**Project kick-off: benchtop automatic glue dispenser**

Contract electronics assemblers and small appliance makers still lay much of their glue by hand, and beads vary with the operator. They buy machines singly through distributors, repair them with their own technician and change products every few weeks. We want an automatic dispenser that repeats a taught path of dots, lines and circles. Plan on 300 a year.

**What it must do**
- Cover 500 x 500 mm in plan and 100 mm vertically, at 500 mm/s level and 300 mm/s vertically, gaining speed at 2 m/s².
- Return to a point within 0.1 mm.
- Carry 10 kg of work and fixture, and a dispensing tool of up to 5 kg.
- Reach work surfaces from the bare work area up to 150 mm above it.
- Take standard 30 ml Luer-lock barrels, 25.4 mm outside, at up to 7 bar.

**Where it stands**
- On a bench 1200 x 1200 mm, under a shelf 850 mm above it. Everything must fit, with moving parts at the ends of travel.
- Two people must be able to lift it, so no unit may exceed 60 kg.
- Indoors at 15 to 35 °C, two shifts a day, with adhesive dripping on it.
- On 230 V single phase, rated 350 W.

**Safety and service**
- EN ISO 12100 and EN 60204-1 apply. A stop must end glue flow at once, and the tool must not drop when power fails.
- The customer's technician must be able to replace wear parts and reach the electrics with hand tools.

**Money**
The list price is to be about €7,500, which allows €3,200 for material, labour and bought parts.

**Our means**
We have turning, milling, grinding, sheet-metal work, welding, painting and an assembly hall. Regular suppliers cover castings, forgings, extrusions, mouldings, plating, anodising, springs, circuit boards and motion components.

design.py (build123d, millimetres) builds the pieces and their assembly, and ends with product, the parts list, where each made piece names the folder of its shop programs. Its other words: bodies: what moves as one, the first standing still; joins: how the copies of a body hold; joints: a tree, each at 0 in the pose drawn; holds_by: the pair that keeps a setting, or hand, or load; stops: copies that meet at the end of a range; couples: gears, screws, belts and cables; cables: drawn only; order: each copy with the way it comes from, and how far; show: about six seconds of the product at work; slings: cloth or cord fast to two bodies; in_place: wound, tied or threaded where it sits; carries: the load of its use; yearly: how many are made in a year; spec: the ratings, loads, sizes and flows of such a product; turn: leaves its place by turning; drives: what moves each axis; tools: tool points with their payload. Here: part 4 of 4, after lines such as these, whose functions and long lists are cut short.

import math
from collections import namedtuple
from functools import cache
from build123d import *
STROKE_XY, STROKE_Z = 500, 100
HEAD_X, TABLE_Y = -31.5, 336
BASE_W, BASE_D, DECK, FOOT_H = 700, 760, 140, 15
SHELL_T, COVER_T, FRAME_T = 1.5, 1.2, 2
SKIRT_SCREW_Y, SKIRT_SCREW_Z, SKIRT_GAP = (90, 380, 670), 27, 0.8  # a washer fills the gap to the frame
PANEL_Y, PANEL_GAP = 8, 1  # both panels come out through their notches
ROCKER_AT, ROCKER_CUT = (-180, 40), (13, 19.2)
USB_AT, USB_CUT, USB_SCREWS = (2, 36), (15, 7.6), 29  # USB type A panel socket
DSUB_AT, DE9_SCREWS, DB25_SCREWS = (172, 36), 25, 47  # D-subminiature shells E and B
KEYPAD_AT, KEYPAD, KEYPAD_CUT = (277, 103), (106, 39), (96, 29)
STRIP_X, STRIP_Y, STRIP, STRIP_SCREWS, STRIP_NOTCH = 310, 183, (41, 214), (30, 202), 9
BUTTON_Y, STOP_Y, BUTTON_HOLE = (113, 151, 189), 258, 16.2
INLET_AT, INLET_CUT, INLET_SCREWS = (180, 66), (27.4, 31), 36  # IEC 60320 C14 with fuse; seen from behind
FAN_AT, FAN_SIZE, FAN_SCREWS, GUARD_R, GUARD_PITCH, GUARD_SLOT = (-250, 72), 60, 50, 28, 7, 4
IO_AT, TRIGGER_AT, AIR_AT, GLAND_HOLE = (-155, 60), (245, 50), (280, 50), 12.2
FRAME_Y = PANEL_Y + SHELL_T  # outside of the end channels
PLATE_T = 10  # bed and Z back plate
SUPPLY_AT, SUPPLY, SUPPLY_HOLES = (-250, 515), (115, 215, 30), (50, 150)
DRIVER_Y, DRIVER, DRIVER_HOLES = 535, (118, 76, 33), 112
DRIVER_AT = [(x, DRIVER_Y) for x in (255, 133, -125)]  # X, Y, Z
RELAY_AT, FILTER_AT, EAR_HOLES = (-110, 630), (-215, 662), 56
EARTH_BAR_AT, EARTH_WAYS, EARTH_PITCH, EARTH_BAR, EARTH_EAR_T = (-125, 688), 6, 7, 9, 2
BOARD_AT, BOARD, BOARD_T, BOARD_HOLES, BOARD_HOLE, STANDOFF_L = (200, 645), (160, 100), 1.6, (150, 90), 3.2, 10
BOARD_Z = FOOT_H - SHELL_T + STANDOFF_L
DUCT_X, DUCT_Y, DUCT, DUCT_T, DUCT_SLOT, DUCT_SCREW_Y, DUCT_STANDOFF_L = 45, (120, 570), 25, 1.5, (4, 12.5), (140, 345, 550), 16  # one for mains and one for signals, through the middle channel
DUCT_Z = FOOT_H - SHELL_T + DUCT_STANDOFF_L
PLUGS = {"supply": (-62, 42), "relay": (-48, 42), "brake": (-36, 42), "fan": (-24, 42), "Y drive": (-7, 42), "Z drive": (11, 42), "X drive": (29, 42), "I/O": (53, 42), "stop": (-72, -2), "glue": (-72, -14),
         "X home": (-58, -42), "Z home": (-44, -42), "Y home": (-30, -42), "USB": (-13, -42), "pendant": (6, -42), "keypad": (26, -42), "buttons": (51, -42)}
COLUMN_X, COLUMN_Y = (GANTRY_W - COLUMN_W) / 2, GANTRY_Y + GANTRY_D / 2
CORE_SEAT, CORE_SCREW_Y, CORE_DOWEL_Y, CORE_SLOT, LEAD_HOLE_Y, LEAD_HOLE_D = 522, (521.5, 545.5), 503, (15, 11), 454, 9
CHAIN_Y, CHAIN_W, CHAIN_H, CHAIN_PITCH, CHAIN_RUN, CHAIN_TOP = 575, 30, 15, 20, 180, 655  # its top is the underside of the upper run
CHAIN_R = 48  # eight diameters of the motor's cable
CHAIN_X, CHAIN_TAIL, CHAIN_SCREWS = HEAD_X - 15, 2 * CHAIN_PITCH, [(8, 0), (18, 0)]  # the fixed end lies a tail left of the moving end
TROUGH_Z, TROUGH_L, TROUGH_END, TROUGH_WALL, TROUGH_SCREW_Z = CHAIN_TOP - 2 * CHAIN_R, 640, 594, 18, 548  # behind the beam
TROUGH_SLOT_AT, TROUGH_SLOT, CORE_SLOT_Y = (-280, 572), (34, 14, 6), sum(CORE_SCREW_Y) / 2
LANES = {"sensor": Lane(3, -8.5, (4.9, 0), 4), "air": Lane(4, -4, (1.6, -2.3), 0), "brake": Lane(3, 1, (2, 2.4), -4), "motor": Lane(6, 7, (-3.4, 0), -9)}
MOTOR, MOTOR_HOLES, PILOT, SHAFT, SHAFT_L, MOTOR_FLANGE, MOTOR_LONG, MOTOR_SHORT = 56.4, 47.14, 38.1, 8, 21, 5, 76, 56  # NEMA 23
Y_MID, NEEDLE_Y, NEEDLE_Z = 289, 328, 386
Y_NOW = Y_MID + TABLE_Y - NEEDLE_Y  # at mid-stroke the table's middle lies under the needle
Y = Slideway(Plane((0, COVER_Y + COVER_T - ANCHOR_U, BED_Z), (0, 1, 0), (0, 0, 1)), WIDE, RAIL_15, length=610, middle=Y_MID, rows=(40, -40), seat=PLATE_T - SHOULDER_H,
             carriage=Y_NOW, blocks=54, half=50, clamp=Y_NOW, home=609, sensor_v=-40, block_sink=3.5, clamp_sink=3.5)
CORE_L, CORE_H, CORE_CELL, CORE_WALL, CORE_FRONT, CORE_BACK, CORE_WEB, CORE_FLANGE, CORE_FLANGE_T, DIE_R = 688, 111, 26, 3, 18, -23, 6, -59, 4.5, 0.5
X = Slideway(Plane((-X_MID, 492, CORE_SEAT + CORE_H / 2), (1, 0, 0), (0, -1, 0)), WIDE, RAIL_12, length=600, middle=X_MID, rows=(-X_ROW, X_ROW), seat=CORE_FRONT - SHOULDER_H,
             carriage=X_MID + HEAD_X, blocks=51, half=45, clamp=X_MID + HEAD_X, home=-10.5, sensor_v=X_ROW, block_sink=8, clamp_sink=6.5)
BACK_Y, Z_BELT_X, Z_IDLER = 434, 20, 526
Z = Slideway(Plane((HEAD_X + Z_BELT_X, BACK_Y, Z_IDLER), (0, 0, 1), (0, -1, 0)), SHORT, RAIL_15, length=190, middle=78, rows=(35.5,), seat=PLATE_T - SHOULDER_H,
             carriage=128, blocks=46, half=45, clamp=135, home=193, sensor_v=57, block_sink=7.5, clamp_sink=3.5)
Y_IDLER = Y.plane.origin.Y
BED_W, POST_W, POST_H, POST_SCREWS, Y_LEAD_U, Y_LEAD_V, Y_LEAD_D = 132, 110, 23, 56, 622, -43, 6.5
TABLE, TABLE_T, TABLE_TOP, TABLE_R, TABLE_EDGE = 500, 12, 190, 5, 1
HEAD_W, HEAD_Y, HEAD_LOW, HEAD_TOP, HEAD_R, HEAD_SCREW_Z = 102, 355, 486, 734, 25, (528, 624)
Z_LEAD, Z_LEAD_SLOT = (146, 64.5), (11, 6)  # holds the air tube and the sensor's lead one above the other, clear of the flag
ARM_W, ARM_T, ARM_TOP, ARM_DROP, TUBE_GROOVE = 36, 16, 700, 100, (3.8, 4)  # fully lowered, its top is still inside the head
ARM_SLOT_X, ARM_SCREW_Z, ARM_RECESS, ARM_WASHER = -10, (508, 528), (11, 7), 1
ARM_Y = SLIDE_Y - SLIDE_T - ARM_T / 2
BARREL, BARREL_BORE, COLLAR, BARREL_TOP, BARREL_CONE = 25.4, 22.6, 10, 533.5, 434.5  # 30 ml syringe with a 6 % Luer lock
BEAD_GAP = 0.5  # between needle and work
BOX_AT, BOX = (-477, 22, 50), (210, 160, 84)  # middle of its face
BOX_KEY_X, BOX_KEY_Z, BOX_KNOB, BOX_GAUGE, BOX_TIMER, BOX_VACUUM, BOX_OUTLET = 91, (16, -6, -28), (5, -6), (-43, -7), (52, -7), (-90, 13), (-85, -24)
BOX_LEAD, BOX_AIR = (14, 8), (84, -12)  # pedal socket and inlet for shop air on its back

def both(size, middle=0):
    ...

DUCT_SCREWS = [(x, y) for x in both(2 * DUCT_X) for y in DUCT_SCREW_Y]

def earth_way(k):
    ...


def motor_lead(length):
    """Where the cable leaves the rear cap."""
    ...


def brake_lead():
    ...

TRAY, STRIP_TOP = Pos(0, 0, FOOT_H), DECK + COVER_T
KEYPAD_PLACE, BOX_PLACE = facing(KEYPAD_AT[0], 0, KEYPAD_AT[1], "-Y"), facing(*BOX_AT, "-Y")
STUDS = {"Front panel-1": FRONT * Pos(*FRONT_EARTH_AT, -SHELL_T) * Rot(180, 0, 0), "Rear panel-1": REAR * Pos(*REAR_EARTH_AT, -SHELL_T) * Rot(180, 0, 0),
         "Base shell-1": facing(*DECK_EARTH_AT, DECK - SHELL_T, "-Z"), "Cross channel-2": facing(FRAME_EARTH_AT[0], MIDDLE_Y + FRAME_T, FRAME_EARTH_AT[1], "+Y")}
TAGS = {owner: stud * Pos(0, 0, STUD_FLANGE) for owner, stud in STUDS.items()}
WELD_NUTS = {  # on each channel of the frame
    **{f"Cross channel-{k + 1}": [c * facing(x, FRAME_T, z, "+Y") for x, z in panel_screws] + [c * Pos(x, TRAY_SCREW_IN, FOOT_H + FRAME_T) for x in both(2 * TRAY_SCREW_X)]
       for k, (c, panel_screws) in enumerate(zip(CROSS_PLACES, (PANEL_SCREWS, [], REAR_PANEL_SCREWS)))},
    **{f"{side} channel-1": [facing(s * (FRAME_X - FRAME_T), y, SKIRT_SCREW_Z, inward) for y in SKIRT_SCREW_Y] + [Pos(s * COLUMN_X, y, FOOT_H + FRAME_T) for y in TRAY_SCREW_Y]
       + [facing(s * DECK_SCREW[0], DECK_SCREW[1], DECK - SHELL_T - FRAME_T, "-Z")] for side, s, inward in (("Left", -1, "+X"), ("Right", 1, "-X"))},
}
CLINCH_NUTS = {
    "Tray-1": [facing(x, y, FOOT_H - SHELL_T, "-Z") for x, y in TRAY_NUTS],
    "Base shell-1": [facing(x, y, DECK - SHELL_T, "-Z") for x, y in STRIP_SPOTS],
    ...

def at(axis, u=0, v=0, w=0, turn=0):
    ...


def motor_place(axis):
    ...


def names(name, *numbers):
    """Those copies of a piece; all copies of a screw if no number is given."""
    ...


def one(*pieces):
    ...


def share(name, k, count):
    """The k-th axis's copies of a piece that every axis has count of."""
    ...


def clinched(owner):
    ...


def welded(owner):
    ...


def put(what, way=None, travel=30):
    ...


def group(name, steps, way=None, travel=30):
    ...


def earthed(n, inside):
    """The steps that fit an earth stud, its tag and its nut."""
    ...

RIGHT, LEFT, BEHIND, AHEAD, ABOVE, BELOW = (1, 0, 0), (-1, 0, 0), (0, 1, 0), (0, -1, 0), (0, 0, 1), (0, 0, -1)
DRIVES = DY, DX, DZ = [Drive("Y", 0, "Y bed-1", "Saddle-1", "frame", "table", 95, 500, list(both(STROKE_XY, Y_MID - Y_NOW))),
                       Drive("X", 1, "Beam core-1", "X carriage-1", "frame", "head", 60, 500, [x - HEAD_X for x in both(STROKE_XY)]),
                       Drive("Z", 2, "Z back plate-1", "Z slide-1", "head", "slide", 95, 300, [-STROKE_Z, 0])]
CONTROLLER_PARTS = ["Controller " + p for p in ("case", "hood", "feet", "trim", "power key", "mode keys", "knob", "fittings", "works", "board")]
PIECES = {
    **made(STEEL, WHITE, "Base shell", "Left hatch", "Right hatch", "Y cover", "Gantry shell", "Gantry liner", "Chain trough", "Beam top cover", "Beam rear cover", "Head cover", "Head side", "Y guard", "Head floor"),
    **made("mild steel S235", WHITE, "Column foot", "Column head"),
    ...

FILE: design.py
def lead(d, finish, *corners):
    """A cable along straight runs with round corners (x, y, z) or (x, y, z, radius). A body's name among the corners holds for those after it."""
    body, spots, radii = "frame", [], []
    for corner in corners:
        if isinstance(corner, str):
            body = corner
        else:
            spots.append((body, Vector(corner[:3])))
            radii.append(corner[3] if len(corner) > 3 else 4 * d)
    runs = [b - a for (_, a), (_, b) in zip(spots, spots[1:])]
    through = [(*spots[0], runs[0])]
    for k, ((body, spot), a, b) in enumerate(zip(spots[1:], runs, runs[1:])):
        room = min(a.length / (2 if k else 1), b.length / (2 if k < len(runs) - 2 else 1))
        reach = min(max(radii[k + 1] * math.tan(math.radians(a.get_angle(b)) / 2), 2 * d), room)
        through += [(body, spot - a.normalized() * reach, a), (body, spot + b.normalized() * reach, b)]
    through.append((*spots[-1], runs[-1]))
    kept = [p for p, q in zip(through, [None, *through]) if q is None or (p[1] - q[1]).length > 0.01]
    return {"d": d, "finish": finish, "through": [[body, [round(v, 2) for v in spot], [round(v, 4) for v in way.normalized()]] for body, spot, way in kept]}


def dropped(x, y, z, high):
    """The last two corners of a lead that comes down on a terminal."""
    return [(x, y, high), (x, y, z)]


def plug(name, high, pin=0):
    return dropped(BOARD_AT[0] + PLUGS[name][0] + pin, BOARD_AT[1] + PLUGS[name][1], BOARD_Z + BOARD_T, high)


def supply_end(k, high):
    """Terminals from the right: L, N, earth, three of 0 V, three of 24 V."""
    return dropped(SUPPLY_AT[0] - 9.5 * (k - 4), SUPPLY_AT[1] + SUPPLY[1] / 2 - 8, FOOT_H + 14, high)


def driver_end(k, x, high):
    return dropped(DRIVER_AT[k][0] - x, DRIVER_Y + DRIVER[1] / 2 - 6, FOOT_H + 16, high)


def tab(place, top, x, y, high):
    return dropped(place[0] + 7 * x, place[1] + 14 * y, FOOT_H + top + 8, high)


def spot(place, *point):
    return tuple((place * Pos(*point)).position)


def earth_end(k, high):
    return dropped(EARTH_BAR_AT[0] + earth_way(k), EARTH_BAR_AT[1], FOOT_H + EARTH_BAR - 2, high)


def tag_end(owner, out):
    """The first two corners of a lead that leaves an earth tag."""
    return [spot(TAGS[owner], -12, 0, z) for z in (4, out)]


def ducted(side, k):
    """The k-th lane of the mains duct (-1) or the signal duct (1), from front to rear."""
    x, z = side * DUCT_X + 5 * (k % 4 - 1.5), DUCT_Z + 6 + 4.5 * (k // 4)
    return [(x, DUCT_Y[0] - 25, z), (x, DUCT_Y[1] + 20, z)]


def up_the_gantry(name, turn):
    """From under the deck up the left column, out to the trough, through the drag chain, and forward into the head."""
    lane, low, (slot_x, slot_z) = LANES[name], TROUGH_Z + CHAIN_H / 2, TROUGH_SLOT_AT
    foot, x, core, y, end = COLUMN_Y + lane.foot, lane.core[0] - COLUMN_X, CORE_SLOT_Y + lane.core[1], CHAIN_Y + lane.chain, CHAIN_X + CHAIN_RUN + CHAIN_R
    return [(-COLUMN_X, foot, 100), (-COLUMN_X, foot, 190), (x, core, 470), (x, core, slot_z), (slot_x - lane.chain, core, slot_z), (slot_x - lane.chain, y, slot_z), (slot_x + 80, y, low),
            (end, y, low, CHAIN_R), (end, y, UPPER_RUN, CHAIN_R), "head", (HEAD_X + turn, y, UPPER_RUN)]


GREY, RED, DARK, BROWN, BLUE, EARTH = "grey plastic", "red plastic", "black rubber", "brown plastic", "blue plastic", "green plastic"
INLET_X, INLET_Y, ROCKER_Y, UPPER_RUN = -INLET_AT[0], BASE_D - PANEL_Y - 22, PANEL_Y + 17, CHAIN_TOP + CHAIN_H / 2
LEAD_X, LEAD_Z, TUBE_Y, LOOP_Y, GROOVE_Y = HEAD_X + Z_BELT_X - Z_LEAD[1], Z_IDLER + Z_LEAD[0], HEAD_Y - 3, HEAD_Y + 11, ARM_Y - ARM_T / 2 + TUBE_GROOVE[1] / 2
OUTLET, TRIGGER_X, TRIGGER_Y = spot(BOX_PLACE, *BOX_OUTLET, 27), -TRIGGER_AT[0], BASE_D - PANEL_Y - 16
Y_LEAD, X_LEAD, Z_MOTOR_LEAD = [spot(motor_place(a), *motor_lead(length)) for a, length in ((Y, MOTOR_LONG), (X, MOTOR_SHORT), (Z, MOTOR_LONG))]
BRAKE_LEAD = spot(motor_place(Z), *brake_lead())
Y_HOME, X_HOME, Z_HOME = spot(at(Y), Y.home + 4, Y_LEAD_V, PLATE_T + 14), spot(at(X), X.home - 4, X.sensor_v, CORE_FRONT + 6), spot(at(Z), Z.home - 4, Z.sensor_v + 4, PLATE_T + 4)
BUTTON_TABS = [(x, y, STRIP_TOP - 31) for y in BUTTON_Y for x in both(8, STRIP_X)] + [(x, STOP_Y - 3, STRIP_TOP - 37) for x in both(8, STRIP_X)]
STOP_TABS = [(x, STOP_Y + 3, STRIP_TOP - 37) for x in both(8, STRIP_X)]
# Mains, 110 or 230 V, 5 A fuse: inlet, filter, rocker (live core), supply; 0.75 mm2, in the left duct. Earth: from the inlet to a bar on the tray, and from there a wire each to supply, panels, shell and frame.
# Gantry, head and table hold only 24 V; the gantry is bonded to the frame by its eight bolts on bare pads, and each hatch by its two screws on bare seats.
# 24 V, 14.6 A from the supply: through the stop relay to three drivers (4.2 A peak each, 1.5 mm2), and unswitched to the motion board (1 A, fused, 1 mm2). Each has its own return to a 0 V terminal.
# 5 V, 1 A and 3.3 V, 0.3 A are made on the board, for its logic, the drivers' inputs, the keypad, the pendant and the USB socket.
# Y, X and Z motors (2.8 A a phase): each from its own driver by a four-core cable of 0.5 mm2; that of Z is a 6 mm chain cable. Each driver: +5 V, step, direction and enable from the board by a four-core lead.
# Z brake (24 V, 0.2 A): an output of the board, by a two-core chain cable. It is lifted only while the Z driver holds, and closes on a stop or when the supply sinks under 21 V. There are no encoders.
# Three home sensors (24 V, 15 mA): three-core leads to opto-coupled inputs. Start, home and purge buttons: two wires each to inputs, in the right duct.
# Stop button, category 1: one contact feeds brake, glue output and stop relay, and cuts them without the processor: the first two at once, the relay 0.2 s later, when its capacitor has run down.
# The other contact goes to an input, and in that time the board brakes the loaded table in 0.1 s and 25 mm.
# Fan (24 V, 0.1 A): an output of the board. Glue trigger: a potential-free contact (solid-state relay, 60 V, 0.1 A, either polarity) across the controller's pedal socket.
# The base is wired on the open frame, and served through the hatches. A lead is threaded with its contacts crimped, and its housing is pushed on after.
# Air, 7 bar at most: shop air enters the controller's back; the metered air leaves its front coupler for rear union, left column, drag chain and syringe cap. Its tube is plugged in
CABLES = [
    lead(2.5, BROWN, (INLET_X + 7, INLET_Y, 69), (INLET_X + 7, 700, 69), *tab(FILTER_AT, 22, 1, 1, 69)),
    lead(2.5, BLUE, (INLET_X - 7, INLET_Y, 69), (INLET_X - 7, 712, 69), *tab(FILTER_AT, 22, -1, 1, 69)),
    lead(2.5, EARTH, (INLET_X, INLET_Y, 73), (INLET_X, 712, 73), *earth_end(0, 78)),
    lead(2.5, EARTH, *earth_end(1, 55)[::-1], (-190, 630, 55), *supply_end(2, 55)),
    lead(2.5, EARTH, *tag_end("Front panel-1", 50), *ducted(-1, 0), (-70, 660, 45), *earth_end(4, 45)),
    lead(2.5, EARTH, *tag_end("Rear panel-1", 35), *earth_end(2, 90)),
    lead(2.5, EARTH, *tag_end("Cross channel-2", 60), (-150, 600, 95), *earth_end(3, 95)),
    lead(2.5, EARTH, *tag_end("Base shell-1", 70), (-80, 75, 45), *ducted(-1, 5), (-60, 660, 50), *earth_end(5, 50)),
    lead(2.5, BROWN, *tab(FILTER_AT, 22, 1, -1, 75)[::-1], (-90, 612, 75), *ducted(-1, 3)[::-1], (ROCKER_AT[0], 65, 43.5), (ROCKER_AT[0], ROCKER_Y, 43.5)),
    lead(2.5, BROWN, (ROCKER_AT[0], ROCKER_Y, 36.5), (ROCKER_AT[0], 70, 36.5), *ducted(-1, 2), (-90, 604, 65), *supply_end(0, 65)),
    lead(2.5, BLUE, *tab(FILTER_AT, 22, -1, -1, 65)[::-1], *supply_end(1, 65)),
    lead(3, RED, *supply_end(8, 60)[::-1], *tab(RELAY_AT, 28, -1, 1, 70)),
    *[lead(3, RED, *tab(RELAY_AT, 28, 1, 1, 66 + 4 * k)[::-1], *driver_end(k, 6, 66 + 4 * k)) for k in range(3)],
    *[lead(3, DARK, *supply_end(3 + k, 80 + 4 * k)[::-1], *driver_end(k, 0, 80 + 4 * k)) for k in range(3)],
    lead(2.5, RED, *supply_end(6, 104)[::-1], (90, 628, 104), *plug("supply", 104, -2)),
    lead(2.5, DARK, *supply_end(5, 92)[::-1], (94, 625, 92), *plug("supply", 92, 2)),
    *[lead(4, GREY, *plug(f"{name} drive", 62)[::-1], *[(90, 615, 62)] * (name == "Z"), *driver_end(k, -34, 62)) for k, name in enumerate("XYZ")],
    lead(5, DARK, Y_LEAD, (DRIVER_AT[1][0] - 30, Y_LEAD[1], Y_LEAD[2]), *driver_end(1, 30, Y_LEAD[2])),
    lead(5, DARK, X_LEAD, (X_LEAD[0], X_LEAD[1], X_LEAD[2] + 20), (COLUMN_X, CORE_SLOT_Y, X_LEAD[2] + 20), (COLUMN_X, CORE_SLOT_Y, 470), (COLUMN_X, COLUMN_Y, 190), (COLUMN_X, COLUMN_Y, 85), *driver_end(0, 30, 85)),
    lead(LANES["motor"].d, DARK, *driver_end(2, 30, 100)[::-1], *up_the_gantry("motor", -44), (HEAD_X - 44, 540, UPPER_RUN), (HEAD_X - 44, *Z_MOTOR_LEAD[1:]), Z_MOTOR_LEAD),
    lead(LANES["brake"].d, DARK, *plug("brake", 110)[::-1], (90, 620, 110), (-200, 580, 110), *up_the_gantry("brake", -38), (HEAD_X - 38, BRAKE_LEAD[1], UPPER_RUN), (HEAD_X - 38, *BRAKE_LEAD[1:]), BRAKE_LEAD),
    lead(LANES["sensor"].d, GREY, *plug("Z home", 96)[::-1], (-200, 575, 96), *up_the_gantry("sensor", -28), (HEAD_X - 28, 520, UPPER_RUN), (LEAD_X, 470, LEAD_Z + 2.5), (LEAD_X, BACK_Y - 28, LEAD_Z + 2.5), Z_HOME),
    lead(3, GREY, *plug("X home", 105)[::-1], (-215, 580, 105), (-COLUMN_X, COLUMN_Y + 8, 105), (-COLUMN_X, COLUMN_Y + 8, 190), (-COLUMN_X, LEAD_HOLE_Y, 470), (-COLUMN_X, LEAD_HOLE_Y, 600),
         (-COLUMN_X - 4, X_HOME[1], X_HOME[2]), X_HOME),
    lead(3, GREY, *plug("Y home", 100)[::-1], (-Y_LEAD_V, Y_IDLER + Y_LEAD_U, 100), (-Y_LEAD_V, Y_IDLER + Y_LEAD_U, Y_HOME[2] - 7), (Y_HOME[0], Y_HOME[1], Y_HOME[2] - 7)),
    lead(4, DARK, (USB_AT[0], PANEL_Y + SHELL_T + 28, USB_AT[1]), (USB_AT[0], 60, USB_AT[1]), *ducted(1, 0), *plug("USB", 55)),
    lead(4, GREY, (DSUB_AT[0], PANEL_Y + SHELL_T + 9, DSUB_AT[1]), (DSUB_AT[0], 60, DSUB_AT[1]), *ducted(1, 1), *plug("pendant", 55)),
    lead(3, GREY, (KEYPAD_AT[0], 7, KEYPAD_AT[1]), (KEYPAD_AT[0], 60, KEYPAD_AT[1]), *ducted(1, 2), *plug("keypad", 58)),
    *[lead(1.8, GREY, (x, y, z), (x, y, 60 + 2 * k), (90, 90, 40 + k), *ducted(1, 3 + k), *plug("buttons", 62 + 2 * k, 2.5 * (k - 3.5))) for k, (x, y, z) in enumerate(BUTTON_TABS)],
    *[lead(2, RED, (x, y, z), (x, y, 78 + 3 * k), (90, 90, 50 + 2 * k), *ducted(1, 11 + k), *plug("stop", 50 + 3 * k, 2.5 * k - 1.25)) for k, (x, y, z) in enumerate(STOP_TABS)],
    *[lead(2, colour, *plug("relay", 76 + 2 * s, -1.25 * s)[::-1], (70, 616, 76 + 2 * s), *tab(RELAY_AT, 28, s, -1, 76 + 2 * s)) for s, colour in ((1, RED), (-1, DARK))],
    lead(3, DARK, *plug("fan", 101)[::-1], (-FAN_AT[0] - 15, 705, 101), (-FAN_AT[0] - 15, BASE_D - FRAME_Y - 25, 101)),
    lead(5, GREY, *plug("I/O", 70)[::-1], (-IO_AT[0], 705, IO_AT[1]), (-IO_AT[0], BASE_D - FRAME_Y - 9, IO_AT[1])),
    *[lead(2, DARK, *plug("glue", 113 + s, s)[::-1], (-60, 628 + 2 * s, 113 + s), (TRIGGER_X + 2 * s, 680, 110), (TRIGGER_X + 2 * s, 705, TRIGGER_AT[1]), (TRIGGER_X + 2 * s, TRIGGER_Y, TRIGGER_AT[1])) for s in (-1, 1)],
    lead(4, DARK, spot(BOX_PLACE, *BOX_LEAD, -BOX[1] - 8), (BOX_AT[0] + BOX_LEAD[0], 208, 58), (BOX_AT[0] + BOX_LEAD[0], 212, 94), (-440, 240, 84), (-400, 275, 4), (-230, 330, 4), (-230, 800, 4), (TRIGGER_X, 800, TRIGGER_AT[1]),
         (TRIGGER_X, BASE_D - PANEL_Y, TRIGGER_AT[1])),
    lead(4, "clear", OUTLET, (OUTLET[0], -35, OUTLET[2]), (OUTLET[0] - 38, -35, 14), (OUTLET[0] - 38, 40, 2), (OUTLET[0] - 38, 300, 2), (-310, 380, 4), (-310, 800, 4), (-AIR_AT[0], 800, AIR_AT[1]), (-AIR_AT[0], BASE_D - PANEL_Y + 7, AIR_AT[1])),
    lead(LANES["air"].d, "clear", (-AIR_AT[0], BASE_D - PANEL_Y - 16, AIR_AT[1]), (-AIR_AT[0], 700, AIR_AT[1]), (-300, 640, 100), *up_the_gantry("air", -33), (HEAD_X - 33, 520, UPPER_RUN), (LEAD_X, 470, LEAD_Z - 2),
         (LEAD_X, LOOP_Y, LEAD_Z - 2), (LEAD_X, LOOP_Y, 600), (HEAD_X + 35, LOOP_Y, 600), (HEAD_X + 35, LOOP_Y + 6, ARM_TOP + 22), "holder", (HEAD_X, GROOVE_Y, ARM_TOP + 22), (HEAD_X, GROOVE_Y, 470),
         (HEAD_X, TUBE_Y, 470), (HEAD_X, TUBE_Y, BARREL_TOP + 20), (HEAD_X, NEEDLE_Y, BARREL_TOP + 20), (HEAD_X, NEEDLE_Y, BARREL_TOP + 4)),
]
CHANNELS = names("Cross channel", 1, 2, 3)
TRAY_POSTS = names("Standoff", 1, 2, 3, 4) + share("Duct standoff", 0, len(DUCT_SCREWS)) + names("Earth bar stud", 1, 2)
HOLDER = one("Holder plate", "Barrel ring", "Needle seat", "Barrel thumb screw", "Collar thumb screw")
CONSUMABLES = one("Syringe", "Syringe piston", "Syringe cap", "Cap O-ring", "Needle hub", "Needle")
WORK_DROP = NEEDLE_Z - STROKE_Z - TABLE_TOP - BEAD_GAP  # the holder's setting for flat work
CIRCLE = [{"move": {"x": round(-HEAD_X + 110 * math.cos(a * math.pi / 6), 1), "y": round(Y_MID - Y_NOW + 110 * math.sin(a * math.pi / 6), 1)}, "seconds": 0.15, "steady": True} for a in range(1, 13)]

product = {
    "name": "Benchtop glue dispensing robot",
    "yearly": 300,
    "pieces": PIECES,
    "bodies": {"frame": one("Base shell"),
               "table": DY.moving() + one("Left riser", "Right riser", "Table") + names("Riser screw") + names("Table screw"),
               "head": DX.moving() + DZ.fixed() + one("Chain bracket", "Head cover", "Head floor", "Z lead grommet") + [f"{piece}-{n}" for piece in ("Head side", "Bumper", "Bumper bush", "Chain spacer") for n in (1, 2)]
               + names("Bumper screw") + names("Nose screw") + names("Bracket screw") + names("Chain head screw") + clinched("Chain bracket-1") + names("Head cover screw") + names("Floor screw"),
               "slide": DZ.moving() + names("Arm screw") + names("Arm washer", 1, 2),
               "holder": one("Tool arm", "Tool block") + HOLDER + CONSUMABLES + names("Tool block screw") + names("Holder screw") + names("Ring screw"),
               **{body: parts for d in DRIVES for body, parts in d.wheels().items()}},
    # The frame and the gantry are stitch welded by MIG, the head cover's seams by TIG, guards, nuts and studs by resistance and discharge; visible seams are ground flush before coating.
    "joins": [*[[cross, side, "weld"] for cross in CHANNELS for side in one("Left channel", "Right channel")],
              *[[f"Bed pad-{k + 1}", cross, "weld"] for k, cross in enumerate(CHANNELS)], *[[f"Column pad-{k + 1}", side, "weld"] for k, side in enumerate(one("Left channel", "Right channel"))],
              *[[guard, "Base shell-1", "weld"] for guard in names("Y guard", 1, 2)],
              ["Gantry liner-1", "Gantry shell-1", "weld"], *[[plate, "Gantry shell-1", "weld"] for plate in names("Column foot", 1, 2) + names("Column head", 1, 2)],
              *[[side, "Head cover-1", "weld"] for side in names("Head side", 1, 2)],
              *[join for d in DRIVES for join in d.joins()], *[[f"Core dowel-{n}", f"Column head-{n}", "press"] for n in (1, 2)],
              *[[nut, channel, "weld"] for channel in WELD_NUTS for nut in welded(channel)], *[[nut, sheet, "press"] for sheet in CLINCH_NUTS for nut in clinched(sheet)],
              *[[f"Hatch nut-{n}", f"Y guard-{n}", "press"] for n in (1, 2)], *[[f"Earth stud-{k + 1}", sheet, "weld"] for k, sheet in enumerate(STUDS)],
              *[[part, "Tray-1", "press"] for part in TRAY_POSTS], ["Trough grommet-1", "Beam rear cover-1", "press"],
              *[[f"{grommet} grommet-{n}", f"Column {plate}-{n}", "press"] for grommet, plate in (("Foot", "foot"), ("Core", "head")) for n in (1, 2)],
              *[[f"{letter} lead grommet-1", piece, "press"] for letter, piece in zip("XYZ", one("Column head", "Y bed", "Z back plate"))],
              ["Mains switch-1", "Front panel-1", "snap"], ["Port plug-1", "Gantry liner-1", "snap"], *[[grip, "Base shell-1", "snap"] for grip in names("Side handle", 1, 2, 3, 4)], ["Keypad-1", "Base shell-1", "glue"],
              ["Syringe piston-1", "Syringe-1", "press"],  # a wiping fit: the air drives it down as the glue is used
              ["Needle hub-1", "Syringe-1", "press"]],  # a Luer taper, drawn tight by the collar's thread
    "joints": [*[joint for d in DRIVES for joint in d.joints()],
               {"name": "holder", "type": "slide", "on": "slide", "moves": "holder", "at": [HEAD_X, ARM_Y, ARM_SCREW_Z[0]], "axis": list(ABOVE), "range": [-ARM_DROP, 0], "holds_by": ["Arm washer-1", "Tool arm-1"]}],
    "stops": [{"joint": "holder", "at": end, "between": ["Tool arm-1", screw]} for end, screw in zip((0, -ARM_DROP), names("Arm screw"))],
    "couples": [couple for d in DRIVES for couple in d.couples()],
    "drives": [d.drive() for d in DRIVES],
    "tools": [{"on": "Needle-1", "at": [HEAD_X, NEEDLE_Y, NEEDLE_Z], "payload_kg": 5}, {"on": "Table-1", "at": [0, TABLE_Y, TABLE_TOP], "payload_kg": 10}],
    "slings": [["Drag chain-1", "frame", "head"]],
    "cables": CABLES,
    "carries": [{"on": ["Table-1"], "newtons": 100}, {"on": ["Tool block-1"], "newtons": 50}],
    "order": [
        put(one("Left channel")), put(welded("Left channel-1"), RIGHT, 70),
        *[step for k, (cross, way) in enumerate(zip(CHANNELS, (1, 1, -1))) for step in group(f"cross {k + 1}", [put([cross]), put(welded(cross), (0, way, 0), 60)], RIGHT, 40)],
        *group("right side", [put(one("Right channel")), put(welded("Right channel-1"), LEFT, 70)], RIGHT, 40), put(names("Bed pad", 1, 2, 3) + names("Column pad", 1, 2), ABOVE, 25), *earthed(4, BEHIND),
        *[put([f"Foot-{n}", f"Foot stud-{n}"], BELOW, 20) for n in (1, 2, 3, 4)], put(names("Foot nut", 1, 2, 3, 4), ABOVE, 15),
        *group("electrics", [put(one("Tray")), put(clinched("Tray-1") + TRAY_POSTS, BELOW, 20), put(one("Earth bar"), ABOVE, 15), put(names("Earth nut", 5, 6), ABOVE, 15),
                             put(one("Power supply", "Supply terminals"), ABOVE, 10), put(one("Mains filter", "Filter terminals"), ABOVE, 10),
                             put(one("Stop relay", "Motion board") + names("Stepper driver", 1, 2, 3), ABOVE, 10), put(names("Supply screw"), BELOW, 10),
                             put(names("Module screw") + names("Board screw"), ABOVE, 12)], BELOW, 50),
        put(names("Tray screw"), BELOW, 12), put(names("Wiring duct", 1, 2), AHEAD, DUCT_Y[1]), put(names("Duct screw"), ABOVE, 30),
        *group("front panel", [put(one("Front panel")), *earthed(1, BEHIND), put(one("USB socket", "Pendant socket"), BEHIND, 15), put(names("Front socket screw") + names("Jack post", 1, 2), AHEAD, 10),
                               put(one("Mains switch", "Mains rocker"), AHEAD, 20)], AHEAD, 40),
        put(names("Front panel screw"), AHEAD, 12),
        *group("rear panel", [put(one("Rear panel")), *earthed(2, AHEAD), put(one("Fan", "IO socket"), AHEAD, 15), put(one("Mains inlet", "Trigger socket", "Air union"), BEHIND), put(names("Panel nut", 1, 2), AHEAD, 20),
                              put(names("Jack post", 3, 4) + names("Inlet screw") + names("Fan screw"), BEHIND, 15), put(names("Inlet nut", 1, 2), AHEAD, 30)], BEHIND, 40),
        put(names("Rear panel screw"), BEHIND, 12),
        *group("y drive", DY.bed_steps(), ABOVE, 100), put(names("Bed screw"), ABOVE, 15), *DY.clamp_steps(), *group("front post", [put(one("Y post")), put(one("Buffer", "Buffer stud"), BEHIND, 12)], ABOVE),
        put(names("Y post", 2) + names("Cover pillar", 1, 2), ABOVE), put(names("Post screw"), ABOVE, 35), put([DY.jack], AHEAD, 25),
        *group("shell", [put(one("Base shell")), put(clinched("Base shell-1"), BELOW, 10), *[step for n in (1, 2) for step in group(f"guard {n}", [put([f"Y guard-{n}"]), put([f"Hatch nut-{n}"], BELOW, 5)], BELOW, 20)], *earthed(3, BELOW),
                         put(one("Keypad", "Keypad display", "Jog keys", "Program keys"), AHEAD, 12), put(one("Button strip"), ABOVE, 10), put(names("Strip screw"), ABOVE, 10),
                         *[put([f"Push button-{n + 1}", cap], ABOVE, 40) for n, cap in enumerate(one("Start cap", "Home cap", "Purge cap"))], put(one("Emergency stop", "Stop mushroom"), ABOVE, 45),
                         put(names("Ring nut", 1, 2, 3, 4), BELOW, 40)], ABOVE, 160),
        put(share("Skirt washer", 0, 2 * len(SKIRT_SCREW_Y)), BELOW, 20),  # slid in behind the skirt, once the shell is on
        put(names("Skirt screw", 1, 2, 3), LEFT, 12), put(names("Skirt screw", 4, 5, 6), RIGHT, 12), put(names("Side handle", 1, 2), LEFT, 20), put(names("Side handle", 3, 4), RIGHT, 20),
        *DY.carriage_steps(), put(one("Y cover"), ABOVE, 40), put(names("Y cover screw", 1, 2), AHEAD, 12), put(names("Y cover screw", 3, 4), BEHIND, 12), put(names("Pillar screw"), ABOVE, 12),
        put(one("Left riser"), LEFT, 10), put(one("Right riser"), RIGHT, 10), put(names("Riser screw", 1, 2, 3), LEFT, 20), put(names("Riser screw", 4, 5, 6), RIGHT, 20),
        *group("gantry", [put(one("Gantry shell")), put(clinched("Gantry shell-1"), AHEAD, 10), put(names("Column foot", 1, 2), BELOW, 15), put(names("Column head", 1), RIGHT, 40), put(names("Column head", 2), LEFT, 40),
                          put(one("Gantry liner"), BEHIND, 120), put(names("Core dowel", 1, 2), ABOVE, 15)], ABOVE, 50),
        put(names("Column screw"), BELOW, 16), put(names("Foot grommet", 1, 2), BELOW, 16), put(one("X lead grommet"), ABOVE, 12),
        *group("x drive", DX.bed_steps() + DX.carriage_steps(), ABOVE, 130), put(names("Core screw"), ABOVE, 16), put(names("Core grommet", 1, 2), ABOVE, 16), put(one("Port plug"), BELOW, 12),
        put(one("Beam top cover"), ABOVE, 40), put(names("Top cover screw"), BEHIND, 10),
        *group("rear cover", [put(one("Beam rear cover")), put(clinched("Beam rear cover-1"), AHEAD, 5), put(one("Trough grommet"), BEHIND, 6),
                              *group("trough", [put(one("Chain trough")), put(clinched("Chain trough-1"), BELOW, 5)], BEHIND, 10), put(names("Trough screw"), BEHIND, 10)], ABOVE, 140), put(names("Rear cover screw"), BEHIND, 10),
        *group("z drive", DZ.bed_steps() + DZ.carriage_steps() + [
            put(one("Tool arm"), AHEAD, 10), put(names("Arm washer", 1, 2), AHEAD, 12), put(names("Arm screw"), AHEAD, 30),
            put(one("Head floor"), BELOW, 10), put(names("Floor screw"), BELOW, 12), put(one("Tool block"), BELOW, 10), put(names("Tool block screw"), BELOW, 25)], AHEAD, 130),
        put(names("Nose screw"), BEHIND, 35), *group("bracket", [put(one("Chain bracket")), put(clinched("Chain bracket-1"), BELOW, 5)], BEHIND, 100), put(names("Bracket screw"), BEHIND, 12),
        put(names("Chain spacer", 1, 2), ABOVE, 10), {"put": one("Drag chain"), "in_place": "threaded"},  # its leads are threaded through it, and it is bent into the trough
        put(names("Chain screw") + names("Chain head screw"), ABOVE, 15),
        *group("head cover", [put(one("Head cover")), put(names("Head side", 1), LEFT, 10), put(names("Head side", 2), RIGHT, 10)], ABOVE, 260),
        put(names("Head cover screw", 1, 2), LEFT, 10), put(names("Head cover screw", 3, 4), RIGHT, 10),
        put(one("Left hatch", "Right hatch"), ABOVE, 40), put(names("Deck screw"), ABOVE, 12), put(one("Table"), ABOVE, 20), put(names("Table screw"), ABOVE, 22),
        *group("holder", [put(one("Holder plate")), put(one("Barrel ring", "Needle seat"), AHEAD, 10), put(names("Ring screw"), BEHIND, 15)], AHEAD, 20), put(names("Holder screw"), AHEAD, 18),
        *group("syringe", [put(one("Syringe")), put(one("Syringe piston"), ABOVE, 45), put(one("Needle hub", "Needle"), BELOW, 10),
                           {"group": "cap", "steps": [put(one("Syringe cap")), {"put": one("Cap O-ring"), "in_place": "opened"}]},
                           {**put(["@cap"], ABOVE, 12), "turn": {"at": [HEAD_X, NEEDLE_Y, BARREL_TOP], "axis": list(ABOVE), "angle": 90}}], ABOVE, 120),
        put(one("Barrel thumb screw", "Collar thumb screw"), AHEAD, 12), put(one(*CONTROLLER_PARTS), ABOVE, 20)],
    "show": [{"move": {"holder": -WORK_DROP}, "seconds": 0.6}, {"move": {"x": -150, "y": -200}, "seconds": 0.6}, {"move": {"z": -STROKE_Z}, "seconds": 0.4}, {"move": {"y": 200}, "seconds": 0.9}, {"move": {"z": -70}, "seconds": 0.2},
             {"move": {"x": 110 - HEAD_X, "y": Y_MID - Y_NOW}, "seconds": 0.7}, {"move": {"z": -STROKE_Z}, "seconds": 0.2}, *CIRCLE, {"move": {"z": 0}, "seconds": 0.4}, {"move": {"x": 0, "y": 0, "holder": 0}, "seconds": 0.6}],
    "spec": {"grams": 49500, "volts": 230, "watts": 350, "size": [None, None, HEAD_TOP], "loads": [{"in": "Syringe-1", "bar": 7}],
             "flows": [{"of": "glue", "bar": 7, "in": [HEAD_X, NEEDLE_Y, BARREL_CONE + 20], "out": [HEAD_X, NEEDLE_Y, NEEDLE_Z + 1], "bore": 0.8}]},
}
